We sell toys under our own brand and have them made by contract moulders. For next season we need a battery-powered toy warrior robot that walks, lights up, makes sound and shoots darts, for children of six and up.

1. Volume: 100,000 a year.
2. It ships standing in its display pose in our window box, which is 280 mm high, 250 mm wide and 150 mm deep inside.
3. Mass with cells: 550 g at most.
4. It walks forward on tables and hard floors at 40 mm/s or more, and keeps its stance when switched off.
5. It runs at 4.5 V from replaceable AA cells (IEC LR6, up to 14.5 x 50.5 mm), draws about 2.2 W in play and lasts 3 hours on a set.
6. A child will hold the feet while it walks and push the legs by hand. Neither may break it.
7. A sideways pull of 70 N on a foot may not tear the leg off.
8. It fires soft-tipped darts one at a time, by finger. A shot carries less than 0.08 J. A nail, toothpick or pencil must not be fired.
9. Darts may not fit the small-parts cylinder (31.7 mm bore, 57 mm at its deepest).
10. It carries at least two darts on its body.
11. The arms are posed by hand through at least 150 degrees and stay where they are put.
12. Toy safety to EN 71-1 and EN IEC 62115. The cells are reached only with a tool, and the fastener stays with its cover.
13. The look is an armoured figure in white, red, black and silver, with a big weapon at one shoulder and lights in the head, the chest and that weapon.

**Design reasoning**

**What the brief asks of the drive**

At the mass limit the robot weighs 5.4 N, so each boot carries about 2.7 N. I allow a moving boot a drag of half its load, 1.35 N. The legs must overcome that, survive being held, and stand still without power. At 2.2 W and 4.5 V the current is 0.49 A, or 1.5 Ah in three hours.

**Shuffling instead of stepping**

A true step lifts one foot, so the weight must first move over the other. The boots stand 28.5 mm off centre and are 24 mm to a side, so the body would have to shift 4.5 mm merely to reach the edge of the standing boot. That needs a second motion at the ankles. Driven wheels in the feet would move it, but the legs would stand still.

Instead both boots stay down on rollers that turn forward only. The boot that is pushed back grips, and the other rolls ahead. Each boot has two axles 46.5 mm apart, each with an acetal ratchet, a pawl that lies on it by its weight, and two 12 mm TPE tyres. The tyres stand 0.9 mm below the sole, enough for hard floors.

**Crank, leg bar and link**

Two cranks, 180 degrees apart, have a throw of 2.2 mm. Their pins run in slots 19.1 mm from the hips, so each leg swings asin(2.2/19.1) = 6.6 degrees each way. With 87 mm from hip to ankle, the stroke is 20 mm and the robot moves 40 mm a turn. A second bar, 16 mm behind the first, makes a parallelogram that keeps the sole level.

The load runs through a channel-shaped leg bar of glass-filled nylon, and the ABS leg shells only clamp round it. A post in an arc slot at the bar's head ends the swing at 7 degrees and holds the bar sideways.

**120 to 1 between the hips**

A size 130 motor gives 0.8 mN m at 9,000 rpm. A spur train at 4 to 1 a stage would need four stages. A single-start worm on a 30-tooth wheel gives 30 to 1 at once and lets the motor stand upright. A 10 to 40 pair follows. The crank turns at 75 rpm, and 40 mm x 1.25 a second makes 50 mm/s.

At mid-step the boots part by 20 mm per radian of crank, so the drag asks 1.35 x 20 = 27 mN m. The motor gives 0.8 x 120 = 96 mN m before losses, and about 34 at the 35 per cent I expect of this train. The worm's lead angle of 4.8 degrees should hold the legs when the power is off. An acetal worm runs on a nylon wheel, and the output gear is acetal.

**A clutch for held feet**

A stalled motor (3 mN m) would put 90 mN m on the crank even at 25 per cent efficiency. So the output gear runs free on a hexagonal shaft and drives a sliding nylon clutch through six ridges 0.5 mm high. The spring has a rate of 3.2 N/mm and is pressed 4 mm, which gives 13 N. I estimate slip at 29 to 45 mN m with greased flanks.

**The dart gun goes in the forearm**

The shoulder cannon is the obvious place, but the launcher is 57.5 mm long and the cannon's shell 48. The box would take a longer cannon, but a barrel fixed to the torso can't be aimed. The right forearm can, and a finger reaches a trigger on top of it. The cannon carries a lamp.

The child pushes a dart in tail first. It drives a plunger back 20 mm until a hook catches. The spring (0.5 wire, 16 coils, 0.235 N/mm) is pressed 2.8 mm at rest and 22.8 mm cocked, so it stores 0.235/2 x (22.8² - 2.8²) = 60 mJ. From the far end of its overtravel it would be 68 mJ.

The dart's tail is a cross of 1 mm fins, 34 mm long, and the bore is a cross of 1.2 mm slots. A round rod over 1.7 mm won't get through. One of 1.2 to 1.7 mm stays near the axis, passes through the 2.8 mm hole in the plunger's face and can't cock it. The dart is 70 mm long, more than the cylinder's 65 mm diagonal. It has a PP shaft with a TPE tip moulded over a ringed stem. Three darts wedge in a rack behind the left shoulder.

**Cells, board and leads**

Cells in the boots would lower the weight, but their leads would flex 13,500 times on one set (1.25 x 3,600 x 3). Three cells stand side by side in the back instead, at a pitch of 14.8 mm, and no lead crosses a joint. The door has two tongues and one captive M2.5 screw in a brass insert.

One board behind the chest carries the sound chip and two lamps. Four leads go up the neck to the speaker and the visor's lamp, and two up the cannon's post. The five plugs all differ, so no two can be swapped. Motor, switch, speaker, LEDs, connectors and screws are bought.

**Shells for 100,000 a year**

Injection moulding suits this volume. Head, torso, limbs and cannon are split into halves that draw straight, but for the slanting elbow holes, which take slides. Most have 1.5 mm walls and 1 degree of draft. Colours are separate ABS mouldings. Only the breastplate and upper arms are sprayed, in silver. The visor and chest lenses are PC. Pins, axles and shafts are steel formed on a cold header, knurled where they are pressed in.

**Arms that click**

Each shoulder has a drum with 24 flutes, and an acetal ring with two spring bars clicks in them every 15 degrees. A lug ends the travel 45 degrees back and 135 forward.

**Order of assembly**

The gearbox is closed over motor and gears with three screws. Each finished leg slides on its trunnions and is held by three washer-head screws. Drive, arms, cannon and head are laid in the torso's front, the leads are plugged in, and the back closes everything with six screws from behind. The same screws open it for repair. Cells, door, rack and darts come last.

**Check against the brief**

- Volume: met by the choice of processes; at a minute a shot, 100,000 take 1,670 hours.
- Box: met, at about 253 x 224 x 123 mm in 280 x 250 x 150. The cannon's sight is the highest point.
- Mass: estimated at 410 to 465 g, under 550; to be weighed.
- Walking speed: 50 mm/s at the motor's rated speed, or 44 when the ratchets slip back a whole tooth (2.4 mm) a step. Below about 4.2 V at the motor that is under 40, and the diode in its supply and used cells can each bring it there, so a faster motor may be needed; to be tested on used cells. Stance when off: to be tested.
- 4.5 V: met by three cells, and the 14.8 mm pitch and 55.2 mm bay take the largest. 2.2 W and 3 hours: to be tested, since 1.5 Ah leaves an alkaline cell little in hand.
- Held feet and forced legs: to be tested. The clutch depends on its grease, and its lowest slip torque is close to the 27 mN m of the heaviest case, so its spring may have to be stiffer. With a crank at dead centre a push on the leg can't turn it, so stop or crank pin takes the load, and both have still to be sized for it.
- 70 N at a foot: to be tested. At the sole it puts about 70 x 141/29 = 340 N on the hip's washer and screw, whose hold in the ABS post must be worked out before release. The leg bar's channel is 11.6 mm deep along the leg and its neck 12.8 mm wide, for which I estimate 85 MPa. At 7 to 9 mm and 11 mm it would be 117 MPa, which is high for damp nylon, and such a pull could break the leg.
- Shot energy: met, 68 mJ at most by calculation, or 75 with a spring 10 per cent too stiff, under the 80 allowed.
- Improvised darts: missed. Round rods of 1.2 mm and more can't be fired, but a thinner wire or strip, and so a thin nail, can stray into an arm of the cross, reach the plunger's ring and be shot. Let go short of the hook, it flies without the trigger, so before release both plunger and trigger need a lock that only a dart's fins can free. The model doesn't have it. Its shape, its place round the barrel and the way the fins work it have still to be found, and trials with thin nails, wires and strips must show that it holds.
- Small-parts cylinder: met by the whole dart. A torn-off tip would fit, so its grip is to be tested.
- Darts carried: met, three.
- Arm travel: met, 180 degrees. Holding: the detent should give 0.05 to 0.12 N m, and even a 100 g arm, 40 mm off the axis, asks only 0.04. Creep of the acetal is to be tested. Loading a dart puts 5.4 N x 39 mm = 0.21 N m on the shoulder, so the child must steady the forearm.
- Safety: the door needs a tool and keeps its screw, so that part is met. The rest of both standards is to be tested.
- Look and lights: met, with the four colours, the cannon at the right shoulder, and lamps in head, chest and cannon. Sound: to be tested; the board's chip isn't in the model yet.
- Dart rack: its tongue is 5 mm thick, so a backward pull of 30 N at the outer socket stresses it to about 23 MPa. At 3.8 mm that would be nearly 40 MPa, about what ABS bears.

design.py (build123d, millimetres) builds the pieces and their assembly, and ends with product, the parts list, where each made piece names the folder of its shop programs. Its other words: bodies: what moves as one, the first standing still; joins: how the copies of a body hold; joints: a tree, each at 0 in the pose drawn; after: joints that move first; holds_by: the pair that keeps a setting, or hand, or load; flexible: thin and springy; stops: copies that meet at the end of a range; loops: pins that close a linkage; couples: gears, screws, belts and cables; followers: pushed along until they touch; rolls: how it runs on the floor; springs: their two ends; cables: drawn only; order: each copy with the way it comes from, and how far; show: about six seconds of the product at work; along: threaded on before the wire is fixed; bends: pressed aside as the other moves; yearly: how many are made in a year; spec: the ratings, loads, sizes and flows of such a product; drives: what moves each axis; tools: tool points with their payload. Part 1 of 4:

FILE: design.py
"""Robot Warrior: a walking, dart-shooting toy robot. x points to its left, y to its back, z up.

Moulded pieces are drawn with the pull of their mould along Z and their parting at Z = 0.
Outlines are lists of corners, (x, y) or (x, y, radius); on torso, head, shoulders and legs y is the height above the floor."""

import math
from bisect import bisect
from functools import cache
from itertools import accumulate

from build123d import *


# Mouldings and screws
WALL = 1.5
RIB = 1.4
DRAFT, RIB_DRAFT = 1.0, 0.6
GAP = 0.1  # between a shell and a trim that lies on it
PEG, PEG_HOLE = 2.5, 2.6
SCREW, SCREW_HEAD = 2.3, 4.4  # pan-head tapping screws
PILOT, CLEARANCE, BOSS = 1.9, 2.6, 4.8
WELL, WELL_BOSS, WELL_FLOOR = 5.0, 7.6, 1.6
LED, LED_SEAT = 3.0, 3.1

# Torso: height, half width, depth in front, depth behind, fullness
TORSO = ((84, 27, 13, 12, 3.5), (92, 29, 18, 16.5, 3.5), (102, 30.5, 21.5, 19.5, 3.6), (110, 31.5, 22.5, 20.5, 3.6), (117, 32, 23, 20.5, 3.3),
         (124, 31, 23, 20.5, 3), (131, 29.8, 23.5, 21, 3), (140, 35, 26.5, 21.5, 2.8), (152, 42, 29.5, 22.5, 2.8), (168, 44, 31.5, 23, 2.8),
         (181, 44, 30, 22.5, 2.9), (190, 43.6, 26, 21, 3.2), (197, 43.2, 21, 18.5, 3.6), (205, 42.5, 14, 14, 4))
TORSO_TOP, NECK_SEAT = 201.5, 196
TORSO_OUTLINE = [(11.5, 86.5, 3), (12.3, 99), (50, 121), (50, TORSO_TOP), (22.5, TORSO_TOP), (13, NECK_SEAT)]
LEG_OPENING = (12.9, 52, 95, 125)
BELT = [(8, 106.5), (16, 109.5), (36, 112.5), (36, 125), (28, 124.5), (17, 121.5), (8, 120)]
BELT_RISE = 0.8
WAISTBAND = [(6, 117), (36, 120), (36, 127.4), (27, 127.4), (16.5, 123.8), (6, 121.3)]
BUCKLE = [(7, 106, 2), (7.8, 108), (7.8, 129.5), (4.5, 133.5, 2)]
BUCKLE_DIP = [(3, 123), (3, 128.5), (2, 130.5)]
STOMACH = [(8.3, 135), (8.3, 138.8), (4.5, 142.5)]
CROTCH_PLATE = [(9.5, 89, 2), (10.3, 99), (9, 104.5)]
COLLAR = [(23.5, 195), (41, 193), (41, 200.5), (23.5, 200.5)]
POD = [(24, 196), (41.5, 196), (41.5, 210.5, 2.5), (33, 214, 16), (24, 211.5, 2.5)]
POD_DEPTH = {1: 14, -1: 11}
POD_BROW = [(24.7, 204.8, 1.5), (33, 206, 16), (40.8, 204.2, 1.5), (40.8, 210, 2), (33, 213.3, 16), (24.7, 211, 2)]
POD_PORTS, POD_PORT_PITCH, POD_PORT_AT = 4, 3.3, (32.6, 208.8)
WINDOW = [(0, 149.5, 1.5), (16.5, 172.5, 1.8)]
WINDOW_FRAME = [(0, 145, 3), (20.5, 171, 3), (17.5, 175.5, 3)]
WINDOW_FACE = 35
LENSES = ((0, 181.5, 9.4, 32), (18, 181, 7.4, 31), (30, 180, 8, 29.3))  # x, height, diameter, depth of the face
LENS_BAND = [(20, 175.8), (35, 174.8, 2), (35, 185, 2), (20, 185.8), (5.5, 185.8), (3, 187.5)]
BREASTPLATE = [(3.5, 177.6), (6, 176.3), (18, 176.3, 3), (21.4, 171, 4), (15, 161.5), (24, 157), (32.5, 161.5, 8), (39, 169, 10), (41.3, 181, 20), (40.8, 192, 2), (22, 194), (19.5, 192.3), (7.5, 193.3), (5, 189.7)]
BROW = [(11, 177.8), (18.3, 178.6), (18.3, 190.3), (8.5, 191.2), (6, 188)]
WING = [(22.8, 171), (18.5, 163), (24, 160), (31, 164.5, 8), (38.5, 174, 10), (39.5, 190.8, 2), (22.5, 192.5), (21, 190.5), (20.5, 177)]
HOOD = ([(22.5, 181, 5), (30, 170.5, 5), (38.5, 177, 5), (39, 194, 1.5)], [(23, 181, 4.6), (29, 173, 4.6), (37, 179, 4.6), (32, 188, 3.5)])
BREASTPLATE_EDGE = 18
BREASTPLATE_PEGS = ((30, 167, 24), (13.5, 189, 23.5))  # x, height, depth of the tip
TRIM = [(5.3, 143.8), (10, 139.5), (10.2, 131.8), (17, 131.3), (26.5, 142.5), (21.5, 147.5), (24.2, 155), (14.3, 161), (1.8, 145.3)]
TRIM_BLADE = [(5, 146.5), (11.8, 141.3), (19.5, 148.2), (22.3, 154.2), (14.6, 159)]
TRIM_PEGS = ((14.5, 146, 24.5), (15, 136.5, 21.5))
TORSO_SCREWS = ((28.2, 188.3, 14), (31, 152, 13), (25.3, 119, 8))  # x, height, depth of the pilot
TORSO_MEET = 7  # the back's screw wells reach this far past the parting

# Battery box for three AA cells (IEC LR6)
CELL, CELL_LENGTH, CELL_PITCH = 14.3, 50.3, 14.8
CELL_BOTTOM, CELL_DEPTH = 134, 27.5
CONTACT_REACH, CONTACT_PRESS = 2.45, 0.25
BAY = (22.4, CELL_BOTTOM - CONTACT_REACH, CELL_BOTTOM + CELL_LENGTH + CONTACT_REACH)
BAY_FLOOR, BAY_TOP = 20.1, 35.2
BOX = (24, 121.5, 195)
DOOR, DOOR_TOP, DOOR_SCREW, DOOR_TONGUE, DOOR_CUP = 1.6, 189.4, 125.9, 4, (7.4, 5)
DOOR_WELL, DOOR_FLOOR = 1.8, 1.2  # the depth of the screw's head in the door, and the floor under it
CAPTIVE, CAPTIVE_THREAD, CAPTIVE_WAIST, CAPTIVE_HEAD = (2.5, 8), 3, 1.8, (4.5, 1.75)  # M2.5 captive screw, as EN IEC 62115 asks of a battery door
RETAINER, RETAINER_SEAT, INSERT = (5, 2, 0.5), 4.9, (3.5, 4)  # its nylon retaining washer, the hole that this is sprung into, and the M2.5 brass insert
CONTACT, CONTACT_HIGH, CONTACT_HALF, CONTACT_TAIL = 0.25, 14.8, 5, (3, 5)
LEAF, LEAF_SLOT, LEAF_ROOT, LEAF_ANGLE, LEAF_RADIUS = 5, 0.8, 13.4, 17, 1
LEAF_LENGTH = (CONTACT_REACH + CONTACT_PRESS - CONTACT - LEAF_RADIUS * (1 - math.cos(math.radians(LEAF_ANGLE)))) / math.sin(math.radians(LEAF_ANGLE))
LEAF_BEND = math.radians(LEAF_ANGLE) * (LEAF_RADIUS + CONTACT / 2)
LEAF_TIP = LEAF_ROOT - LEAF_BEND - LEAF_LENGTH
CONTACT_HOLE, CONTACT_BARB, LEAF_PRELOAD = 1.5, 0.3, 7.5
PLUS_STOP = 2.8  # a shoulder beside each plus contact stops the cell before its pip overbends the leaf

# Slide switch and sound board
SWITCH_AT, SWITCH_BODY, SWITCH_STEM, SWITCH_TRAVEL = (23.5, 129.5), (3.5, 8.6, 3.7), (1.5, 4), 2  # SS12D00G4, its leads clipped
SWITCH_KNOB, KNOB_HIGH, KNOB_FLANGE = 3.4, 7.4, 1
SWITCH_WAY = (22.2, 24, 3.1)  # the eye for its leads in the shelf above it: from x, to x, depth in each half
BOARD, BOARD_CORNER, BOARD_AT, BOARD_DEPTH = (44, 36, 1.2), 1.5, 172, 20.6
BOARD_SCREW, BOARD_REST = (18, 158.5), (8, 189)
BOARD_LAMPS = (164.5, 180.5)
JST = {"XH": (2.5, 2.45, 5.75, 7, 9.8), "PH": (2, 1.95, 4.5, 6, 8), "ZH": (1.5, 1.5, 3.5, 4.5, 5.6)}  # pitch, end beyond the last pole, width, height, height with the plug
# Series, poles, x, height, angle. No two are alike, and the battery's plug is too large for any other socket
SOCKETS = {"battery": ("XH", 2, -17.5, 168, 90), "cannon": ("ZH", 2, -17.5, 179, 90), "switch": ("PH", 3, 17.5, 168, 90), "motor": ("PH", 2, 17.5, 179, 90), "head": ("PH", 4, 0, 186.3, 0)}

# Helmet: height, half width, depth in front, depth behind, fullness
HELMET = ((196.5, 20.8, 23.5, 21, 2.3), (213, 22, 23.5, 22.5, 2.3), (222, 22.3, 23.5, 23, 2.3), (250, 22, 23, 23, 2.2))
HELMET_ENDS = ((11, "dome"), (21, "dome"))
VISOR = [(4.2, 213, 2), (7.5, 210.8, 3), (12.5, 210, 4), (17.5, 214.5, 7), (19, 223, 18), (17.3, 231, 5), (9.5, 234.5, 24)]
VISOR_TABS, VISOR_EDGE = (8, 208.5, 236), 9.5
CHIN = [(7, 201, 2), (10.2, 204.3, 2), (6.3, 209.5), (3.6, 211.3)]
JAW, JAW_DEPTH = [(7.9, 196.7, 3), (13, 202.5, 3), (11, 207.3, 3)], 22
CHIN_VENT = [(3.7, 204.6), (3, 208.2)]
CREST = (8.8, 239.3, 247.5)
EAR, EAR_AT, EAR_OUT = 9.8, 223, 26.3
NECK, NECK_FLANGE = (7, 6), 2.5
HELMET_SCREW = 241.5
SPEAKER, SPEAKER_AT, SPEAKER_SEAT = 29, 220, 11
GRILLE = (4, 4.5, 1.6, 8.5)  # rows, pitch, slot height, slot length
HEAD_LAMP = (206, 6)  # height, depth

# Shoulder cannon on its cradle
CANNON_AT, CANNON_PITCH = (-47, 229.1), 6
CANNON = [(-27, 0), (-26.5, 9, 3), (-23, 13.9, 2), (16, 18.3, 1), (16.4, 17), (18.5, 16.9, 0.6), (18.9, 15.7), (21, 15.5, 0.6), (21.2, 13.5)]
CANNON_ROOM = [(-25.2, 0), (-24.8, 8.2, 2), (-22, 12.3, 1), (14.5, 16.3), (14.7, 13.6), (16, 13.6), (16.1, 14.7), (17.8, 14.7), (17.9, 13.4), (22, 13.4)]
CANNON_BANDS = (-16, -8, 9)
CANNON_SIGHT = [(-6, 14), (14, 16), (13.5, 20.3, 1), (10.5, 20.5), (10.5, 23.3, 0.8), (5.5, 23.3, 0.8), (5, 20.3), (-3, 19, 2)]
SIGHT_BASE, SIGHT_DEPTH = [(3, 12), (14.2, 12), (13.8, 19.8, 1), (3.6, 19.4, 1)], 4.5
CANNON_SCREW = -9
CANNON_FACE, CANNON_FACE_AT, CANNON_BARRELS, CANNON_BARREL_RING = 13.2, 16.2, 6, 9
SADDLE, SADDLE_AT, SADDLE_DEPTH, SADDLE_ANGLE, SADDLE_EYE = (18.2, 20.8), 230.5, 14, 56, 1.5
POST = [(-39.5, 201.6), (-26.5, 201.6), (-36.5, 213), (-52, 212), (-52, 208.5), (-44.5, 206.5, 6)]
POST_WAY = [(-49, 220), (-45, 220), (-45, 211, 1.5), (-37.5, 210.5), (-30.3, 202), (-30.3, 195), (-36.7, 195), (-36.7, 202), (-43.3, 208.2), (-49, 209.6, 1.5)]
POST_FOOT, POST_DEPTH, POST_STUB = (-38.5, -28.5), 6, (4, 5)

# Darts and their rack
DART, DART_LENGTH, DART_TIP, DART_TIP_LENGTH, DART_GRIP = 4.4, 70, 7.6, 14, 10
DART_FIN, DART_TAIL = 1, 34  # the tail is a cross of four fins, which is the key to the barrel
DARTS, DART_PITCH, DART_AT = 3, 10, (56, 33)
RACK_AT, RACK_HIGH, RACK_SOCKET, RACK_TONGUE, RACK_WEB = 168, 12.5, 7.2, (29.3, 11), 5
DART_SEAT, RACK_TAPER = 172, 1.5

# Shoulder: height, inner and outer x, depth, fullness
SHOULDER_AT, SHOULDER_FACE = 177, 44.5
SHOULDER = ((149.5, 33, 69.3, 19.5, 2.6), (173, 33, 70.2, 20, 2.6), (178, 33, 70.6, 20, 2.6), (199.5, 33, 70.4, 20, 2.6))
SHOULDER_ENDS = ((20, "dome"), (17, "dome"))
SHOULDER_TAB = [(51.5, 191), (62.5, 189), (62.5, 200.3, 2.5), (51.5, 202.3, 2.5)]
SHIELD = [(53.5, 168.3, 2), (59.6, 173.8, 4), (63.3, 190.5, 4), (55.5, 194, 7), (49, 191.3, 4), (49, 173.3, 4)]
SHIELD_RIBS = (179.5, 186)
SHIELD_PEGS = ((54, 175, 17), (53.5, 189.5, 15))
SHOULDER_SCREW = (52.5, 160)
STUB, STUB_BORE, STUB_FLANGE, STUB_SEAT, STUB_PAD = 6.5, (5, 2.5), 8.7, 40.6, (3.4, 12)  # bore in the drum and in the journal; thickness and half height of the wall at its root
DRUM, DRUM_END, DRUM_LENGTH, FLUTES, FLUTE = 8, 34, 4, 24, 0.45
FLANGE_AT = DRUM_END + DRUM_LENGTH
LUG, LUG_HALF, LUG_STOP = 11.2, 4.5, 3.2
DETENT, DETENT_WALL, DETENT_TAB, DETENT_PRELOAD = (3.6, 9.8, 14), 1.2, 4, 0.2
ARM_DOWN, ARM_UP, ARM_POSE = 45, 135, 180 / FLUTES

# Upper arm and forearm: X runs from the elbow
ELBOW, SPLAY, ELBOW_OPEN, FOREARM_ROLL = (85.5, 137), 28, 15, 45
UPPER_ARM, UPPER_ARM_WALL, UPPER_ARM_END, UPPER_ARM_PIN, UPPER_ARM_KEY = 8.8, 1.5, 13.7, 54.5, 1.2
ARMPIT, ARMPIT_FLARE = [(23, 18), (23, 6.5, 2), (36, 2), (36, 18)], [(22, 9.9), (26, 10.3, 6), (30, 12, 4), (37, 10.5)]  # the shoulder's blend under the upper arm
FOREARM_BALL, WRIST = 20.5, 47
FOREARM_WAIST, FOREARM_WRIST = (20, 70), (17, 5.5)  # where the taper starts and its radius; the radius at the wrist and its rounding
FOREARM_CUFF = [(5, -25), (17, -25), (23, -8, 10), (22, 8, 10), (13, 16), (5, 16)]
FOREARM_CREASE = (11.1, 11.9, 1, 13)
FOREARM_PLATE = ((2, 22, 7.5, 1.8), (20, 36, 6, 1.2))  # from, to, half width, rise
FOREARM_STUD = (29, -5, 11, 9, 21.3)
FOREARM_SCREWS = ((14, -12.2), (33, -10.8))
ELBOW_RIB, ELBOW_WALL, ELBOW_PAD = -4.5, 2, (-25, 8, 2, 25)

# Launcher in the right forearm
MUZZLE, MUZZLE_FLANGE, MUZZLE_RIBS = 13, 43.4, 18
BARREL, BARREL_BORE, BARREL_END, DART_BORE, DART_SLOT = 6.5, 4.7, -3, 4.9, 1.2
BARREL_KEY, PLUNGER_HOLE = (3, 1.6, 11.6), 2.8  # the key behind the flange: width, length, inner radius
PLUNGER_FRONT, PLUNGER_LENGTH, STROKE, OVERTRAVEL = 40, 20.3, 20, 1.5
TOOTH, TOOTH_HIGH, TOOTH_WIDE = 2.8, 7.7, 2
KEEPER, KEEPER_SLIT, KEEPER_NIB = (1.2, 1), 1.1, 1.85  # the finger that keeps a dart in the bore: width and thickness, slits, radius at its nib
PLUNGER_REAR = PLUNGER_FRONT - PLUNGER_LENGTH
SPRING_SEAT = PLUNGER_REAR - STROKE - OVERTRAVEL
HOOK = PLUNGER_REAR + TOOTH - STROKE
TRIGGER_PIVOT, TRIGGER_PIN, TRIGGER_HALF, TRIGGER_SWING = (15, 12.5), 3, 1.5, 10
TRIGGER_STRIP, TRIGGER_PAD = (1, 21), (21, 30, 4)
TRIGGER_SPRING_AT = (27, 7, 14.5)
LAUNCH_SPRING = dict(wire=0.5, outer=6, active_coils=16, free_length=43, fitted_length=PLUNGER_FRONT - 1.6 - SPRING_SEAT)
TRIGGER_SPRING = dict(wire=0.3, outer=3.8, active_coils=5, free_length=10, fitted_length=TRIGGER_SPRING_AT[2] - TRIGGER_SPRING_AT[1])

# Left fist and its gun
FIST, FIST_DEPTH, FINGERS, FINGER = (47.6, 72), {1: 18.5, -1: 7.5}, 4, 6.5
FIST_NECK, FIST_DROP = (8, 5.5), 1.5
THUMB, THUMB_DEPTH = [(47.7, 7.5), (64, 7.5), (65, 14, 2), (56, 17.5, 4), (47.7, 16.5, 2)], 8.5
FIST_PINS = ((54.5, -7.5), (65, 4))
GUN, GUN_DEPTH = [(49, -9.5, 4), (72, -10, 3), (72, 7.5, 3), (57, 14.5, 24), (37, 17, 4), (37, 4, 4)], 13
GUN_SEAM = 61.5
GUN_PEGS = ((54, 4), (65, -4.7))

# Leg shells: height, front, back, depth of the inner and the outer half, fullness
LEG_AT = 28.5
LEG = ((16, -23, 23, 23.6, 23.3, 3.6), (36, -22, 22, 22.7, 22.4, 3.2), (43, -19, 21, 20.7, 20.2, 3), (52, -16, 19, 18.6, 17.5, 3), (62, -16, 16.5, 17, 14.5, 3),
       (75, -16.5, 16, 16.3, 13.7, 3), (86, -17, 17, 15.6, 13.5, 3.1), (93, -16.5, 17, 15.2, 13.2, 3.2), (107.3, -16, 16.5, 14.8, 12.5, 3.2))
LEG_TOP = (10, "dome")
LEG_OUTLINE = [(-30, 38), (-17.5, 36.5, 3), (-12.5, 19, 9), (12.5, 19, 9), (17, 33.5, 3), (30, 34.5), (30, 115), (-30, 115)]
KNEE_GUARD, KNEE_RISE = [(-25, 61), (-9, 65.5), (-7, 84, 2), (-25, 86.5)], 1.3
THIGH_PLATE = [(-13.5, 85, 2), (10, 85, 2), (9, 101.5, 3), (-11.5, 101.5, 3)]
SHIN_PLATE = [(-28, 40.5), (-15.5, 42, 2), (-9.5, 60, 2), (-28, 57)]
SHIN_RIDGE, SHIN_CREASES = [(-11.6, 66), (-9.3, 66), (-9, 46), (-11.5, 38.5), (-13.8, 38.5), (-11.3, 46)], (43.5, 53)
LEG_DISCS = {1: ((0, 72, 13, 20.3), (0, 29.5, 21, 25.5)), -1: ((0, 75, 14, 15.5), (0, 29.5, 21, 24.4))}  # y, height, diameter, depth
SHIN_SCREW, SHIN_MEET, SHIN_SLIT = (-14.3, 47.5), 2, (1.6, 4.5)  # the screw's well opens to the front in a slit: half height, depth of its end
HIP_NOTCH = (-10, 13, 99.5, 115)

# Boot: height, half width, toe, heel, fullness in front and behind
BOOT = ((0.3, 24, -47.7, 38, (3.8, 3)), (7, 23.8, -47, 37.5, (3.8, 3)), (12.5, 23.3, -44.3, 36.3, (3.8, 2.8)), (18, 21.6, -39.8, 33.5, (3.8, 2.4)),
        (24.5, 18.2, -34, 27.5, (3.4, 2.2)), (33.3, 16.3, -31, 24, (3, 2.2)))
BOOT_TOP, BOOT_WIDEST = (6, "dome"), -23
BOOT_OPENING, BOOT_COLLAR = (-12.4, 12.4, -13, 14.8, 3), 37
BOOT_BAND = [(30, -40), (30, -18.5), (15.3, -18.5), (13, -27.6, 0.6), (0, -24.8, 25)]
BOOT_BAND_ARCH = [(40, -30), (40, 22), (17.4, 22, 3), (0, 33.2, 19)]  # its lower edge, seen from the toe
BOOT_BAND_PEG = (6, -28.2, 24.5)
TOE_SLOTS, TOE_SLOT = (-37.2, -43.3), (23, 1.6)
BOOT_SCREWS, BOOT_LEDGES = ((16.3, -4), (-16.3, -4)), ((18, -35), (14.5, 21))
SOLE, SOLE_THICK, SOLE_BOSS = 0.7, 1.3, 6  # underside, thickness, top of the screw seats
CHEEK = [(-32, 1.9), (32.8, 1.9), (32.3, 12), (30.5, 15.3, 2), (15, 16), (13.3, 29, 3), (-10.5, 29, 3), (-15, 15.5), (-22, 15.5), (-30.5, 10, 2)]
CHEEK_IN, CHEEK_OUT = 5.8, 7.8
ROLLERS, ROLLER_AT, TYRE, TYRE_WIDE, TYRE_RIBS = (-26, 20.5), 5.8, 12, 4, 20
TYRE_AT = CHEEK_OUT + 0.4
RATCHET, RATCHET_TEETH, RATCHET_WIDE, HUB_HALF = (4.9, 3.8), 16, 3, 5.4
PAWL_AT, PAWL_TAIL, PAWL_LIFT = (7.5, 6.5), (3.6, 0.7), 14  # its pivot from the roller's axle
AXLE, PAWL_PIN_LENGTH, AXLE_LENGTH = 2, 15.5, 2 * (TYRE_AT + TYRE_WIDE)

# Walking gear, (y, height)
HIP_Y, HIP_AT, ANKLE_AT = -6.5, 112, 25
LINK_AT = 16  # behind the bar: the line of the weight stays between the two all through a step, and keeps their play shut
CRANK_AT, CRANK_THROW, CRANK_POSE = 130, 2.2, 140
LEAN, CRANK_REACH = math.degrees(math.atan2(-HIP_Y, CRANK_AT - HIP_AT)), math.hypot(HIP_Y, CRANK_AT - HIP_AT)  # from hip to crank
STOP_REACH, HIP_STOP = 31, 7  # a post in the arc slot of the bar's head ends its swing, and holds it sideways
TRUNNION, TRUNNION_POST, EYE = 6, 8, 3  # the pivots on the gearbox, and the thickness of the eyes that run on them
PLAY, END_PLAY = 0.2, 0.15  # on a diameter, and at each face of an eye
PIVOT_SCREW, PIVOT_WASHER, PIVOT_PILOT = (2.6, 8), (8, 0.7), 2.1  # washer-head tapping screws
BAR_AT, BAR_HEAD_AT, ANKLE_HALF = 17.9, 13.5, 5.85  # the bar's inner face along the leg and at its head; half the length of an ankle hub
BAR, BAR_WALL, BAR_EYE, BAR_HUB, BAR_RIM = 1.8, 2, 12.4, 7.4, 2.5  # web and walls of its channel; diameters at hip and ankle; rim round the arc slot
BAR_PLAN = [(-10, ANKLE_AT), (-3, ANKLE_AT), (-2.8, 50), (0.6, 84), (0.6, 116), (-9.4, HIP_AT), (-9.4, 84)]
BAR_INNER = [(31, LEG_AT - ANKLE_HALF), (52, BAR_AT), (100.5, BAR_AT), (105.5, BAR_HEAD_AT)]  # height, x
BAR_OUTER = [(100, 29.5), (113, 24), (117, 20.5)]
BAR_NECK, BAR_POCKET = 12.8, 8  # the width of its neck, and where the neck's pocket starts
BAR_TAPER = [(18, BAR_OUTER[-1][1]), (26.4, BAR_HEAD_AT + EYE)]  # the neck's outer face: distance from the hip, x
THIGH_SCREW, BAR_PEG = (-4.4, 88), (-5.8, 60)
LINK, LINK_EYE, LINK_HUB = 4, 9.4, 6.4
LINK_INNER = [(ANKLE_AT + 5, LEG_AT - ANKLE_HALF), (98, 20), (HIP_AT - 6, BAR_AT)]
PIN, PIN_LENGTH, PIN_HEAD, PIN_PLAY, PIN_SEAT = 3, 15.5, (5.2, 1.2), 0.1, 7.6  # ankle pins; their heads lie this far from the middle of the boot
PRESS, WORM_PRESS = 0.03, 0.04  # on the plain diameter: every pressed pin and shaft is knurled, which raises it by 0.2
MODULE, WHEEL_TEETH, PINION_TEETH, GEAR_TEETH, SHIFT = 0.5, 30, 10, 40, 0.3
WHEEL_AT, WORM_PITCH_RADIUS, WORM_AT, WORM_LENGTH = (-7.5, 140), 3, 136.5, 10
MOTOR_Y = WHEEL_AT[0] + MODULE * WHEEL_TEETH / 2 + WORM_PITCH_RADIUS
MOTOR_AT, MOTOR, MOTOR_SHAFT = 148.6, (15, 20, 25), 2  # size 130
WHEEL_WIDE, GEAR_AT, GEAR_WIDE = 3, 4, 3.5
GATE_RING, GATE_PAD = 5.6, 2.2  # the output gear is gated on three pads of its web
CRANK_FLATS, CRANK_PRESS, CRANK_HUB, CRANK_DISC, CRANK_FLOOR = 3.2, 0.08, 7, (11, 2), 1
CRANK_PIN, CRANK_PIN_CORE = 6, 2.4
CRANK_MOUTH, SHAFT_END = 6.8, (2.8, 2)  # where the cranks' hubs end; diameter and length of the shaft's knurled ends, which hold them against the clutch spring
CLUTCH, CLUTCH_TEETH, CLUTCH_TOOTH, CLUTCH_LENGTH = 8.2, 6, 0.5, 3.5
CLUTCH_LAND = 6  # degrees of flat on each of its ridges, and between two of them
GEARBOX_IN, GEARBOX_WALL = 8.8, 1.6
GEARBOX = [(-12, 105.5, 3), (15.2, 105.5, 3), (15.2, 175.5, 3), (-9.2, 175.5, 3), (-9.2, 150.2), (-17.8, 150.2, 3), (-17.8, 131, 3), (-12, 117, 3)]
GEARBOX_SCREWS, GEARBOX_SPIGOT, HIP_WEB = ((-11.7, 160), (11.5, 141.5), (HIP_Y + LINK_AT / 2, HIP_AT)), 3.9, (2.7, 3.8)
SKID = (-10, -2, 29.6, 31)  # a rib ahead of the stop post, on which the bar's head bears when the boot is pulled outward
GEARBOX_TONGUES = {1: ((111, 12), (141, 17.8)), -1: ((111, 15.2), (166, 15.2))}  # in front and behind: height, depth of the wall that they stand on
TONGUE, TONGUE_SOCKET = (9, 1.2, 2.5), 1.2  # half length, half thickness, reach; wall of the torso's sockets
CLUTCH_SPRING = dict(wire=0.7, outer=6, active_coils=5, free_length=11.3, fitted_length=CRANK_MOUTH + GEAR_AT - CLUTCH_LENGTH)


# Features

def cut(*tools):
    add(list(tools), mode=Mode.SUBTRACT)


def keep(shape):
    add(shape, mode=Mode.INTERSECT)


def polar(radius, degrees):
    return radius * math.cos(math.radians(degrees)), radius * math.sin(math.radians(degrees))


def rect(x0, x1, y0, y1, radius=0):
    return [(x0, y0, radius), (x1, y0, radius), (x1, y1, radius), (x0, y1, radius)]


def flipped(corners):
    return [(-p[0], *p[1:]) for p in corners]


def both(corners):
    """One side's corners or places, and those of the other side."""
    return [*corners, *flipped([p for p in reversed(corners) if p[0]])]


def outline(corners, grow=0.0):
    """The face inside the corners, with its edge moved outward by grow."""
    spots = [Vector(p[0], p[1]) for p in corners]
    way = math.copysign(1, sum(a.cross(b).Z for a, b in zip(spots, spots[1:] + spots[:1])))
    turns, edges = [], []
    for k, p in enumerate(corners):
        a, b = (spots[k] - spots[k - 1]).normalized(), (spots[(k + 1) % len(spots)] - spots[k]).normalized()
        bend = math.atan2(a.cross(b).Z, a.dot(b))
        corner = spots[k] + Vector(a.Y + b.Y, -a.X - b.X) * (way * grow / (1 + math.cos(bend)))
        radius = max(p[2] + grow * math.copysign(1, bend * way), 0.9 if grow else 0) if len(p) > 2 and p[2] else 0
        reach = radius * math.tan(abs(bend) / 2)
        turns.append((corner - a * reach, a, corner + b * reach))
    for (start, heading, end), (following, _, _) in zip(turns, turns[1:] + turns[:1]):
        if (end - start).length > 1e-6:
            edges.append(Edge.make_tangent_arc(start, heading, end))
        if (following - end).length > 1e-6:
            edges.append(Edge.make_line(end, following))
    return Face(Wire(edges))


def prism(corners, z0, z1, draft=DRAFT, grow=0.0):
    """An extrusion from z0 to z1 that narrows toward z1 by the draft."""
    solid = Solid.extrude(outline(corners, grow).moved(Pos(0, 0, z0)), (0, 0, z1 - z0))
    sides = [f for f in solid.faces() if abs(f.normal_at().Z) < 0.5]
    return solid.draft(sides, Plane((0, 0, z0), z_dir=(0, 0, z1 - z0)), draft) if draft else solid


def block(x0, x1, y0, y1, z0, z1):
    return Solid.make_box(abs(x1 - x0), abs(y1 - y0), abs(z1 - z0), Plane((min(x0, x1), min(y0, y1), min(z0, z1))))


def rib(x0, x1, y0, y1, tip=0.0, root=38):
    """A rib of that size at its tip, which thickens toward its root."""
    return prism(rect(x0, x1, y0, y1), tip, root, -RIB_DRAFT)


def post(x, y, d, z0, z1, draft=0.0):
    """A round post or hole of diameter d at z0, which narrows toward z1 by the draft."""
    foot, high = Plane((x, y, z0), x_dir=(1, 0, 0), z_dir=(0, 0, z1 - z0)), abs(z1 - z0)
    return Solid.make_cone(d / 2, d / 2 - high * math.tan(math.radians(draft)), high, foot) if draft else Solid.make_cylinder(d / 2, high, foot)


def turned(corners, grow=0.0):
    """Corners (x, radius) revolved about X; an outline that starts and ends on the axis stays on it when it grows."""
    if grow:
        whole = [*corners[1:-1], *((p[0], -p[1], *p[2:]) for p in reversed(corners[1:-1]))]
        whole[len(whole) // 2:len(whole) // 2] = [corners[-1]]
        face = outline([*whole, corners[0]], grow).split(Plane.XZ, Keep.BOTTOM)
    else:
        face = outline(corners)
    return Solid.revolve(face, 360, Axis.X).rotate(Axis.X, -90)


def upright(corners):
    """Corners (z, radius) revolved about Z."""
    return turned(corners).rotate(Axis.Y, -90)


def pillow(corners, z0, z1, radius, draft=2.0, grow=0.0):
    """A drafted extrusion with its far edge rounded."""
    solid = prism(corners, z0, z1, draft, grow)
    return solid.fillet(radius, solid.faces().sort_by(Axis.Z)[-1 if z1 > z0 else 0].edges())


def doubled(solid):
    return solid + solid.mirror(Plane.XY)


def handed(shape, z=1, x=1):
    """The shape, mirrored along each axis that is -1."""
    shape = shape.mirror(Plane.XY) if z < 0 else shape
    return shape.mirror(Plane.YZ) if x < 0 else shape


def under(z=0.0):
    return block(-300, 300, -300, 400, z - 200, z)


def within(room, *features):
    """What lies of ribs and bosses inside a shell's room."""
    with BuildPart() as inside:
        add(list(features))
        keep(room)
    return inside.part


def boss(x, y, tip=0.0):
    return post(x, y, BOSS, tip, 40, -RIB_DRAFT)


def pilot(x, y, tip, depth, screw=SCREW, hole=PILOT):
    """A boss's hole, with a lead-in for the screw."""
    return upright([(tip - 1, 0), (tip - 1, screw / 2), (tip, screw / 2), (tip + 0.4, hole / 2), (tip + depth, hole / 2 - depth * math.tan(math.radians(RIB_DRAFT))), (tip + depth, 0)]).moved(Pos(x, y))


def well_boss(x, y, meet=0.0):
    return post(x, y, WELL_BOSS, meet - 1, 40, -RIB_DRAFT)


def well(x, y, meet=0.0):
    """A screw's well, its clearance hole, and the chamfered socket that takes the other half's boss."""
    socket, floor = BOSS / 2 + 0.08, meet + WELL_FLOOR
    return upright([(meet - 1.1, 0), (meet - 1.1, socket + 0.4), (meet - 0.7, socket), (meet, socket), (meet, CLEARANCE / 2), (floor, CLEARANCE / 2),
                    (floor, WELL / 2), (45, WELL / 2 + (45 - floor) * math.tan(math.radians(RIB_DRAFT))), (45, 0)]).moved(Pos(x, y))


def peg(x, y, tip, root):
    return upright([(tip, 0), (tip, PEG / 2 - 0.3), (tip + 0.3, PEG / 2), (root, PEG / 2), (root, 0)]).moved(Pos(x, y))


def arch(x, y0, y1, mid, high, power, slope):
    """Half a section across X: y0 to y1 wide at height mid. power: 2 an ellipse, 4 nearly square; slope: the draft at its feet."""
    y, half = (y0 + y1) / 2, (y1 - y0) / 2
    lean = min(slope * abs(high), 0.6 * half)
    turns = [k * math.pi / 400 for k in range(401)]
    rise = [math.sin(t) ** (2 / power) if 0 < k < 400 else 0 for k, t in enumerate(turns)]
    fine = [(y + (half - lean * r) * math.copysign(abs(math.cos(t)) ** (2 / power), math.cos(t)), mid + high * r) for t, r in zip(turns, rise)]
    run = [0, *accumulate(math.dist(a, b) for a, b in zip(fine, fine[1:]))]
    spots = [(bisect(run, s := run[-1] * k / 12) - 1, s) for k in range(1, 12)]
    points = [fine[0], *([a + (b - a) * (s - run[i]) / (run[i + 1] - run[i]) for a, b in zip(fine[i], fine[i + 1])] for i, s in spots), fine[-1]]
    ways = [Vector(0, -lean, way * high).normalized() * (run[-1] / 12) for way in (1, -1)]
    return Edge.make_spline([Vector(x, *p) for p in points], ways, parameters=list(range(13)), scale=False)


def domed(row, depth):
    """Rows that close an end in a dome."""
    x, y0, y1, z0, z1, *powers, mid = row
    y = (y0 + y1) / 2
    return [(x + depth * (1 - math.sqrt(1 - f * f)), y + (y0 - y) * f, y + (y1 - y) * f, mid + (z0 - mid) * f, mid + (z1 - mid) * f, *powers, mid)
            for f in (0.12, 0.2, 0.3, 0.4, 0.5, 0.6, 0.7, 0.8, 0.87, 0.93, 0.97, 0.99, 1)]


def even(rows, count=24):
    """Rows at even steps, on curves that pass through the given ones and never overshoot them."""
    steps = [math.hypot(b[0] - a[0], max(abs(v - u) for u, v in zip(a[1:5], b[1:5]))) for a, b in zip(rows, rows[1:])]
    rates = [[(v - u) / h for u, v in zip(a, b)] for a, b, h in zip(rows, rows[1:], steps)]
    slopes = [rates[0], *([2 * p * q / (p + q) if p * q > 0 else 0 for p, q in zip(a, b)] for a, b in zip(rates, rates[1:])), rates[-1]]
    out = []
    for i in range(count):
        s, k = i * sum(steps) / (count - 1), 0
        while k < len(steps) - 1 and s > steps[k]:
            s, k = s - steps[k], k + 1
        t, h = s / steps[k], steps[k]
        out.append([(1 + 2 * t) * (1 - t) ** 2 * a + t * (1 - t) ** 2 * h * p + t * t * (3 - 2 * t) * b + t * t * (t - 1) * h * q
                    for a, b, p, q in zip(rows[k], rows[k + 1], slopes[k], slopes[k + 1])])
    return out


def slopes_of(rows, k):
    a, b = rows[max(k - 1, 0)], rows[min(k + 1, len(rows) - 1)]
    return [(b[i] - a[i]) / (b[0] - a[0]) for i in range(1, 5)]


def laid(rows, wall, start, end):
    """Rows (x, y0, y1, z0, z1, power above, power below, mid) moved in by wall, with their ends closed."""
    rows = [(r[0], *(v + wall * math.hypot(1, s) * way for v, s, way in zip(r[1:5], slopes_of(rows, k), (1, -1, 1, -1))), *r[5:]) for k, r in enumerate(rows)]
    for way, how in ((1, start), (-1, end)):
        first, *rest = rows[::way]
        rows = ((domed((first[0] + way * wall, *first[1:]), way * (how[0] - wall)) if how else [first]) + rest)[::way]
    return even(rows)


@cache
def half_body(rows, wall=0.0, start=None, end=None):
    """Half a sculpted body through rows (y, x0, x1, depth, power), wall under its skin. It reaches 1 past the parting."""
    rows = laid([(y, -x1, -x0, -depth, depth, power, power, 0) for y, x0, x1, depth, power in rows], wall, start, end)
    sections = []
    for k, (x, y0, y1, _, z1, power, _, _) in enumerate(rows):
        steep = min(math.hypot(1, max(map(abs, slopes_of(rows, k)[:2]))), 4)
        edges = [arch(x, y0, y1, -1, z1 + 1, power, math.tan(math.radians(1.5)) * steep), Edge.make_line((x, y0, -1), (x, y1, -1))]
        sections.append(Wire(edges).rotate(Axis.Z, 90))
    return Solid.make_loft(sections)


def panel(skin, corners, z0=-0.5, draft=DRAFT, true=None):
    """What lies of a body behind an outline: a raised plate, when the body is a little larger than the shell. The outline holds at z0, or at true."""
    return skin & prism(corners, z0, true + 4 if true else 42, draft, (true - z0) * math.tan(math.radians(draft)) if true else 0)


def recess(skin, corners, z0, z1=42, draft=DRAFT):
    """What to cut away for a sunken field, whose floor is that body."""
    return prism(corners, z0, z1, -draft) - skin


# Torso. side is 1 for the front and -1 for the back.

def torso_skin(side, wall=0.0):
    return half_body(tuple((z, -w, w, front, n) if side > 0 else (z, -w, w, back, n + 0.8) for z, w, front, back, n in TORSO), wall)


@cache
def torso_room(side, wall):
    slim = WALL - wall
    with BuildPart() as room:
        add(prism(both(TORSO_OUTLINE), -2, 40, grow=-wall))
        add([prism(corners, -2, 40) for corners in (rect(*LEG_OPENING), flipped(rect(*LEG_OPENING)))])
        keep(torso_skin(side, wall))
        add(torso_skin(side, wall - BELT_RISE) & prism(both(BELT), -2, 42, grow=-wall))
        add(prism(POD, -0.5, POD_DEPTH[side] - wall, 2, -wall))
        if side > 0:
            add(prism(both(WINDOW), 22, WINDOW_FACE - wall, grow=1.2 + slim / 2))
        else:
            cut(prism(rect(-BOX[0], BOX[0], *BOX[1:], 3.5), BAY_FLOOR - wall, 40, -DRAFT, -0.2 - slim))
            add(prism(rect(-BOX[0], BOX[0], *BOX[1:], 3.5), 8, BAY_FLOOR - wall, grow=-wall))
            add(prism(rect(-22, 22, BAY[2] + 1.9, BOX[2] - 2), 17, BAY_TOP + GAP + slim, RIB_DRAFT, slim))
            seat = BAY_TOP - DOOR_CUP[1]
            add(prism(rect(-22, 22, BOX[1] + 2, BAY[1] - 1.9), 17, seat - INSERT[1] - 1 - wall, RIB_DRAFT, slim))
            add([prism(rect(x * way, 22 * way, BOX[1] + 2, BAY[1] - 1.9), 17, top - wall, RIB_DRAFT, slim) for x, top in ((3.3, seat), (5.4, BAY_TOP)) for way in (1, -1)])
        add(under(-0.01 if slim else -0.3))
    return room.part


def torso_notches():
    """The halves of the openings that lie on the parting: neck, cannon post, shoulder bearings, switch."""
    knob = SWITCH_KNOB / 2 + 0.2
    return [prism(rect(-NECK[0], NECK[0], NECK_SEAT - 4, NECK_SEAT + 3), -1, NECK[1] + 0.15, grow=0.15),
            prism(rect(*POST_FOOT, TORSO_TOP - 3, TORSO_TOP + 2), -1, POST_DEPTH + 0.15, grow=0.15),
            block(26, 34, SWITCH_AT[1] - knob, SWITCH_AT[1] + knob, -1, knob + SWITCH_TRAVEL / 2),
            *(Solid.make_cylinder(STUB + 0.15, 10, Plane((38 * way, SHOULDER_AT, 0), x_dir=(0, 0, -1), z_dir=(way, 0, 0))) for way in (1, -1))]


def torso_ribs(side):
    """Closed sockets for the gearbox's tongues, and seats of the shoulders, the detent rings and the switch."""
    ribs, long, thick = [], TONGUE[0] + GAP, TONGUE[1] + GAP
    for z, depth in GEARBOX_TONGUES[side]:
        slot = rect(-long, long, z - thick, z + thick)
        ribs.append(prism(slot, depth + GAP, 38, -RIB_DRAFT, TONGUE_SOCKET) - prism(slot, depth, 39, RIB_DRAFT))
    stop = SHOULDER_AT + LUG_HALF + 0.1
    for way in (1, -1):
        ribs.append(rib(STUB_SEAT * way, 46 * way, SHOULDER_AT - 10, SHOULDER_AT + 10))
        ribs.append(rib(FLANGE_AT * way, 46 * way, stop, stop + LUG_STOP, STUB_FLANGE - 0.7))
        for z in (SHOULDER_AT + DETENT[2] + 0.2, SHOULDER_AT - DETENT[2] - 0.2 - RIB):
            notch = prism(rect((DRUM_END + 0.1) * way, (DRUM_END + DETENT[0] + 0.3) * way, z - 2, z + 4), DETENT_TAB + 0.1, -1, -1)
            start = TORSO_SCREWS[0][0] if side < 0 and z > SHOULDER_AT else DRUM_END - 2
            ribs.append(rib(start * way, 46 * way, z, z + RIB) - notch)
    (x, z), (deep, long, high) = SWITCH_AT, SWITCH_BODY
    shelf, (inner, outer, depth) = high / 2 + 0.15, SWITCH_WAY
    ribs.append(rib(x - 1.6, 34, z - shelf - RIB, z - shelf))
    ribs.append(rib(inner - 1.2, 34, z + shelf, z + shelf + RIB) - prism(rect(inner, outer, z, z + 5), depth, -1, -DRAFT))
    ribs += [rib(x - 1.6, x - 0.15, z - 2.5, z + 2.5, long / 2 - 1.2), rib(x - 1, x + 1.1, z - 2.5, z + 2.5, long / 2 + 0.1)]
    return ribs


def torso_shell(side):
    with BuildPart() as shell:
        add(torso_skin(side))
        add([panel(torso_skin(side, -BELT_RISE), both(BELT)), panel(torso_skin(side, -BELT_RISE / 2), both(WAISTBAND))])
        add([panel(torso_skin(side, -1.2), corners, 3) for corners in (COLLAR, flipped(COLLAR))] if side > 0 else [])
        keep(prism(both(TORSO_OUTLINE), -2, 40))
        add(pillow(POD, -0.5, POD_DEPTH[side], 1))
    return shell.part


def pod_ports():
    x, z = POD_PORT_AT
    spots = [(k - (POD_PORTS - 1) / 2) * POD_PORT_PITCH for k in range(POD_PORTS)]
    return [prism(rect(x + u - 1.1, x + u + 1.1, z - 1.4 - u * u / 40, z + 1.4 - u * u / 40, 0.9), POD_DEPTH[1] - 2.5, 16, 0) for u in spots]


def make_torso_front():
    with BuildPart() as front:
        add(torso_shell(1))
        add(panel(torso_skin(1, -1.9), both(BUCKLE), 20, 22, 24))
        add([panel(torso_skin(1, -0.9), both(STOMACH), 22, 15, 26), panel(torso_skin(1, -0.9), both(CROTCH_PLATE), 14, 10, 20)])
        cut(recess(torso_skin(1, -1.2), both(BUCKLE_DIP), 23, 28, 25))
        add(pillow(both(WINDOW_FRAME), 25, WINDOW_FACE, 1.2, 1))
        add(prism(POD_BROW, POD_DEPTH[1] - 1, POD_DEPTH[1] + 1.5) - prism(POD_BROW, POD_DEPTH[1] - 2, POD_DEPTH[1] + 2, 0, -1))
        cut(torso_room(1, WALL), under())
        add(within(torso_room(1, WALL / 2), *torso_ribs(1), *(boss(x, z, TORSO_MEET) for x, z, _ in both(TORSO_SCREWS)),
                   *(boss(x, z, BOARD_DEPTH) for x, z in both([BOARD_SCREW])), *(post(x, z, 2.2, BOARD_DEPTH, 30, -1) for x, z in both([BOARD_REST]))))
        cut(*(pilot(x, z, TORSO_MEET, depth) for x, z, depth in both(TORSO_SCREWS)), *(pilot(x, z, BOARD_DEPTH, 7) for x, z in both([BOARD_SCREW])))
        cut(*torso_notches(), *pod_ports(), prism(both(WINDOW), 30, 40, 0))
        cut(*(post(x, z, d + 0.2, 20.8, 40) for x, z, d, _ in both(LENSES)))
        cut(*(post(x, z, PEG_HOLE, tip - 1, 40) for x, z, tip in both(BREASTPLATE_PEGS + TRIM_PEGS)))
    return front.part


def contact_places():
    """For each end of the bay: its wall, the way into the bay, and the middles of its end contact and its bridge."""
    return ((BAY[2], -1, CELL_PITCH, -CELL_PITCH / 2), (BAY[1], 1, -CELL_PITCH, CELL_PITCH / 2))


def door_notches():
    return [block(x - DOOR_TONGUE, x + DOOR_TONGUE, BAY[2] - 3, DOOR_TOP, BAY_TOP - 1.9, 40) for x in (CELL_PITCH / 2, -CELL_PITCH / 2)]


def rack_slot():
    x = RACK_TONGUE[0]
    return prism(rect(x - RACK_WEB / 2, x + RACK_WEB / 2, RACK_AT, RACK_AT + RACK_HIGH), RACK_TONGUE[1] - 0.3, 30, -RIB_DRAFT, 0.06)


def make_torso_back():
    with BuildPart() as bay:
        add(prism(rect(-BAY[0], BAY[0], *BAY[1:]), BAY_FLOOR, 38, -RIB_DRAFT))
        for wall, way, end, bridge in contact_places():
            edge, middle = CELL_PITCH + CONTACT_HALF - 1, math.copysign(CELL_PITCH / 2, end)
            cut(*(prism(rect(x0, x1, wall - way * 2, wall + way * 1.8), BAY_FLOOR - 1, 39, RIB_DRAFT) for x0, x1 in ((-25, -edge), (edge, 25), (middle - 3.4, middle + 3.4))))
            shoulders = ((-25, -edge), (edge, 25)) if way < 0 else ((middle + 0.4, middle + 3.4),)
            cut(*(prism(rect(x0, x1, wall - way * 2, wall + way * PLUS_STOP), BAY_FLOOR - 1, 39, RIB_DRAFT) for x0, x1 in shoulders))
            add([prism(rect(x - half, x + half, wall, wall + way * 0.5), BAY_FLOOR, 38, -RIB_DRAFT) for x, half in ((end, CONTACT_HALF + 0.05), (bridge, CELL_PITCH / 2 + CONTACT_HALF + 0.05))])
            add(block(end - 1.7, end + 1.7, wall, wall + way, BAY_FLOOR - 2.5, BAY_FLOOR))
        cut(*(prism(rect(x - 0.8, x + 0.8, BAY[1] + 8, BAY[2] - 8), BAY_FLOOR - 1, BAY_FLOOR + 4, 3) for x in (CELL_PITCH / 2, -CELL_PITCH / 2)))
    with BuildPart() as back:
        add(torso_shell(-1))
        add(pillow(rect(-BOX[0], BOX[0], *BOX[1:], 3.5), 8, BAY_TOP + DOOR, 1.2, RIB_DRAFT))
        cut(block(-30, 30, BOX[1] - 1, DOOR_TOP, BAY_TOP, 40))
        cut(torso_room(-1, WALL), under())
        sleeve = rib(RACK_TONGUE[0] - RACK_WEB / 2 - 0.8, RACK_TONGUE[0] + RACK_WEB / 2 + 0.8, RACK_AT - RIB, RACK_AT + RACK_HIGH + RIB, RACK_TONGUE[1] - 1.7)
        add(within(torso_room(-1, WALL / 2), *torso_ribs(-1), sleeve, *(well_boss(x, z, -TORSO_MEET) for x, z, _ in both(TORSO_SCREWS))))
        cut(bay.part, *torso_notches(), rack_slot(), *(well(x, z, -TORSO_MEET) for x, z, _ in both(TORSO_SCREWS)))
        cup, seat = DOOR_CUP[0] / 2 + 0.15, BAY_TOP - DOOR_CUP[1]
        cut(*door_notches(), prism(rect(-cup, cup, BOX[1] - 5, DOOR_SCREW + cup, 3), seat, 38, -DRAFT))
        cut(post(0, DOOR_SCREW, INSERT[0], seat, seat - INSERT[1]), post(0, DOOR_SCREW, CLEARANCE, seat, seat - INSERT[1] - 1))
    return handed(back.part, -1)


def make_battery_door():
    """The washer in its cup keeps the screw, whose thread draws back into the cup when it is undone."""
    half, seat = BOX[0] - 0.3, DOOR - DOOR_WELL
    with BuildPart() as door:
        add(pillow([(-half, BOX[1] + 0.3, 3.2), (half, BOX[1] + 0.3, 3.2), (half, DOOR_TOP - 0.2, 1.2), (-half, DOOR_TOP - 0.2, 1.2)], GAP, DOOR, 0.8))
        add(post(0, DOOR_SCREW, DOOR_CUP[0], 1, -DOOR_CUP[1], DRAFT))
        for x in (CELL_PITCH / 2, -CELL_PITCH / 2):
            add(block(x - DOOR_TONGUE / 2, x + DOOR_TONGUE / 2, DOOR_TOP - 2.2, DOOR_TOP + 2, -1.7, -0.1))
            add(block(x - DOOR_TONGUE / 2, x + DOOR_TONGUE / 2, DOOR_TOP - 2.2, DOOR_TOP - 0.2, -1, GAP))
            add(prism(rect(x - 0.6, x + 0.6, BAY[1] + 8, BAY[2] - 8), GAP, -2.5))
        add([block(way * (BAY[0] - 1.1), way * BAY[0], BAY[1] + 8, BAY[2] - 8, -1.5, GAP) for way in (1, -1)])
        add([prism(rect(-9, 9, z, z + 1.2, 0.55), DOOR - 0.2, DOOR + 0.5, 0) for z in range(136, 148, 3)])
        cut(post(0, DOOR_SCREW, CAPTIVE[0] + 0.2, -3, 0), post(0, DOOR_SCREW, WELL, seat, 3, -DRAFT))
        cut(post(0, DOOR_SCREW, RETAINER_SEAT, seat - DOOR_FLOOR, -DOOR_CUP[1] - 1, -DRAFT))
    return handed(door.part, -1)


def lens_hood():
    return Solid.make_loft([outline(corners).outer_wire().moved(Pos(0, 0, z)) for corners, z in zip(HOOD, (20, LENSES[2][3] + 0.4))], ruled=True)


def make_breastplate():
    with BuildPart() as plate:
        add(panel(torso_skin(1, -1.4), both(BREASTPLATE), 5, 0.7))
        add([panel(torso_skin(1, -2.3), both(BROW), 23, 10, 30), *(panel(torso_skin(1, -2.2), corners, 5) for corners in (WING, flipped(WING)))])
        hood = lens_hood() & prism(WING, 5, 40, grow=0.4)
        add([hood, hood.mirror(Plane.YZ)])
        cut(torso_skin(1, -GAP).cut(*(peg(x, z, tip, 40) for x, z, tip in both(BREASTPLATE_PEGS))))
        cut(under(BREASTPLATE_EDGE))
        cut(*(post(x, z, d + 0.2, 15, 40, -0.3) for x, z, d, _ in both(LENSES)))
    return plate.part


def make_chest_trim():
    with BuildPart() as trim:
        add(panel(torso_skin(1, -1.5), both(TRIM), 15))
        add([panel(torso_skin(1, -2.4), corners, 25, 14, 30) for corners in (TRIM_BLADE, flipped(TRIM_BLADE))])
        cut(prism(both(WINDOW_FRAME), 20, 40, -DRAFT, 0.1))
        cut(torso_skin(1, -GAP).cut(*(peg(x, z, tip, 40) for x, z, tip in both(TRIM_PEGS))))
    return trim.part


def lens_hollows(wall):
    return [post(x, z, d - 2 * wall, 15, face - wall - 0.2, 1) for x, z, d, face in both(LENSES)]

def make_lens_strip():
    with BuildPart() as strip:
        add(panel(torso_skin(1, WALL + GAP), both(LENS_BAND), 12))
        add([upright([(15, 0), (15, d / 2 + 0.05), (face - 0.5, d / 2 - 0.1, 0.6), (face + 0.2, 0)]).moved(Pos(x, z)) for x, z, d, face in both(LENSES)])
        cut(torso_skin(1, WALL + 1.4))
        cut(*lens_hollows(1.3))
    return strip.part


def make_chest_window():
    with BuildPart() as window:
        add(prism(both(WINDOW), -1.2, 0, grow=0.85))
        add(pillow(both(WINDOW), 0, WALL - 0.3, 0.5, grow=-0.1))
    return window.part


def contact(corners, leaves):
    """A battery contact: a plate whose lanced leaves press on the cells."""
    bend = Axis((0, LEAF_ROOT, CONTACT + LEAF_RADIUS), (1, 0, 0))
    with BuildPart() as plate:
        with BuildSketch():
            add(outline(corners))
            with Locations([(x, LEAF_ROOT) for x in leaves]):
                Rectangle(LEAF + 2 * LEAF_SLOT, LEAF_ROOT - LEAF_TIP + LEAF_SLOT, align=(Align.CENTER, Align.MAX), mode=Mode.SUBTRACT)
            with Locations((0, contact_hole(leaves))):
                Circle(CONTACT_HOLE / 2, mode=Mode.SUBTRACT)
        extrude(amount=CONTACT)
        for x in leaves:
            root = Plane((x, LEAF_ROOT, CONTACT / 2), x_dir=(1, 0, 0), z_dir=(0, -1, 0)) * Face.make_rect(LEAF, CONTACT)
            revolve(root, bend.reverse(), LEAF_ANGLE)
            extrude(root.rotate(bend, -LEAF_ANGLE), LEAF_LENGTH)
    return plate.part


def contact_hole(leaves):
    return CONTACT_HIGH / 3 if len(leaves) > 1 else 1.5 - CONTACT_TAIL[1]


def barbed(half):
    """A contact's edge, with the barb that bites into its slot."""
    return [(half, 0, 0.6), (half, 1.5), (half + CONTACT_BARB, 3), (half, 3.2), (half, CONTACT_HIGH, 0.6)]


BRIDGE_CONTACT = both([*barbed(CELL_PITCH / 2 + CONTACT_HALF), (2.4, CONTACT_HIGH, 0.6), (2.4, CONTACT_HIGH - 2.2, 0.6)])
END_CONTACT = both([(CONTACT_TAIL[0] / 2, -CONTACT_TAIL[1], 0.6), (CONTACT_TAIL[0] / 2, 0, 0.15), *barbed(CONTACT_HALF)])
BRIDGE_LEAVES, END_LEAVES = (-CELL_PITCH / 2, CELL_PITCH / 2), (0,)


def make_bridge_contact():
    return contact(BRIDGE_CONTACT, BRIDGE_LEAVES)


def make_end_contact():
    return contact(END_CONTACT, END_LEAVES)


def make_switch_knob():
    """It sits on the switch's stem; its flange lies behind the torso's wall and closes the slot."""
    half, stem = SWITCH_KNOB / 2, (SWITCH_STEM[0] - WORM_PRESS) / 2
    with BuildPart() as knob:
        add(prism(rect(-half - SWITCH_TRAVEL - 0.5, half + SWITCH_TRAVEL + 0.5, -half - 0.05, half + 0.05, 0.5), 0, KNOB_FLANGE))
        add(pillow(rect(-half, half, -half, half, 0.7), 0, KNOB_HIGH, 0.4, RIB_DRAFT))
        cut(block(-stem, stem, -stem, stem, 0, SWITCH_STEM[1]))
    return knob.part


def make_sound_board():
    with BuildPart() as board:
        with BuildSketch():
            RectangleRounded(*BOARD[:2], BOARD_CORNER)
            with Locations([(x, z - BOARD_AT) for x, z in both([BOARD_SCREW])]):
                Circle(CLEARANCE / 2, mode=Mode.SUBTRACT)
            with Locations([(x, z - BOARD_AT) for z in BOARD_LAMPS for x in (1.27, -1.27)]):
                Circle(0.45, mode=Mode.SUBTRACT)
        extrude(amount=BOARD[2])
    return board.part


# Head

def helmet_skin(side, wall=0.0):
    return half_body(tuple((z, -w, w, front if side > 0 else back, n) for z, w, front, back, n in HELMET), wall, *HELMET_ENDS)


def neck_way():
    return prism(rect(-NECK[0], NECK[0], NECK_SEAT - 8, NECK_SEAT + 7), -1, NECK[1] - 1.6, grow=-1.6)


def ears(wall):
    ear = turned([(18, 0), (18, EAR + 0.6 - wall), (EAR_OUT - 0.8 - wall, EAR - 0.4 - wall, max(2.4 - wall, 0.5)), (EAR_OUT - wall, 0)]).moved(Pos(0, EAR_AT))
    return [ear, ear.mirror(Plane.YZ)]


@cache
def helmet_room(side, wall):
    jaw = [prism(both(JAW), -0.7, JAW_DEPTH - wall, 3, 0.3 - wall)] if side > 0 else []
    return helmet_skin(side, wall).fuse(*ears(wall), *jaw, neck_way(), under(-0.01 if wall < WALL else -0.3))


def helmet_shell(side):
    with BuildPart() as shell:
        add([helmet_skin(side), *ears(0)])
        add(prism(rect(-NECK[0], NECK[0], NECK_SEAT - 3, NECK_SEAT + 4), -0.5, NECK[1]))
        add(prism(rect(-NECK[0] - NECK_FLANGE, NECK[0] + NECK_FLANGE, NECK_SEAT - 3.7, NECK_SEAT - WALL - 0.15), -0.5, NECK[1] + NECK_FLANGE))
    return shell.part


def make_helmet_front():
    half, low, high = CREST
    z, depth = HEAD_LAMP
    with BuildPart() as front:
        add(helmet_shell(1))
        add(helmet_skin(1, -0.7) & prism(both(VISOR), 3, 30, grow=1.9))
        add(pillow(both(JAW), -0.5, JAW_DEPTH, 1.2, 3, 0.3))
        add(panel(helmet_skin(1, -1.6), both(CHIN), 18, 10, 24))
        add(panel(helmet_skin(1, -1.1), rect(-half, half, low, high, 3.8), 3))
        cut(recess(helmet_skin(1, -0.7), both(CHIN_VENT), 22.5, 28, 20))
        cut(*(recess(helmet_skin(1, -0.2), rect(0.6 * way, (half - 1.7) * way, low + 1.7, high - 2, 1.9), 8) for way in (1, -1)))
        cut(helmet_room(1, WALL), under())
        lamp_rib = rib(-3.5, 3.5, z + 1, z + 1 + RIB, depth - 1.2)
        add(within(helmet_room(1, WALL / 2), boss(0, HELMET_SCREW, 2), lamp_rib))
        cut(pilot(0, HELMET_SCREW, 2, 13), prism(both(VISOR), 4, 30, -0.6))
        cut(Solid.make_cylinder(LED_SEAT / 2, 5, Plane((0, z - 1, depth), z_dir=(0, 1, 0))), block(-LED_SEAT / 2, LED_SEAT / 2, z - 1, z + 4, 0, depth))
    return front.part


def make_helmet_back():
    rows, pitch, high, long = GRILLE
    with BuildPart() as back:
        add(helmet_shell(-1))
        cut(helmet_room(-1, WALL), under())
        seat = post(0, SPEAKER_AT, SPEAKER + 2.8, SPEAKER_SEAT - 2.5, 30, -DRAFT).cut(post(0, SPEAKER_AT, SPEAKER + 0.2, SPEAKER_SEAT, 0, -2), post(0, SPEAKER_AT, SPEAKER - 1.4, 0, 31, DRAFT))
        add(within(helmet_room(-1, WALL / 2), well_boss(0, HELMET_SCREW, -2), seat))
        cut(well(0, HELMET_SCREW, -2))
        heights = [SPEAKER_AT + (k - (rows - 1) / 2) * pitch for k in range(rows)]
        cut(*(prism(rect(1.2 * way, (1.2 + long) * way, z - high / 2, z + high / 2, 0.7), 15, 30, 0) for z in heights for way in (1, -1)))
    return handed(back.part, -1)


def make_visor():
    half, low, high = VISOR_TABS
    with BuildPart() as visor:
        add(helmet_skin(1, 0.3) & prism(both(VISOR), VISOR_EDGE, 30, 0.6, -0.05))
        add(panel(helmet_skin(1, WALL + GAP), rect(-half, half, low + 0.6, high, 1.5), 12))
        cut(helmet_skin(1, WALL + 1.3))
    return visor.part


# Cannon. X runs along its axis toward the muzzle; side is 1 for the half beside the head.

def cannon_notches():
    """The seat of the cradle's stub, the slot for the face's key, and the hollow of the sight's base."""
    stub = prism(rect(-POST_STUB[1], POST_STUB[1], -21, -12), -1, POST_STUB[0] + 0.08, grow=0.08).rotate(Axis.Z, -CANNON_PITCH)
    return [stub, block(CANNON_FACE_AT - 2, CANNON_FACE_AT + 0.3, 12, 14.7, -1, 1.15), prism(SIGHT_BASE, -1, SIGHT_DEPTH - WALL, grow=-WALL)]


def cannon_room():
    return turned([*CANNON_ROOM, (CANNON_ROOM[-1][0], 0)])
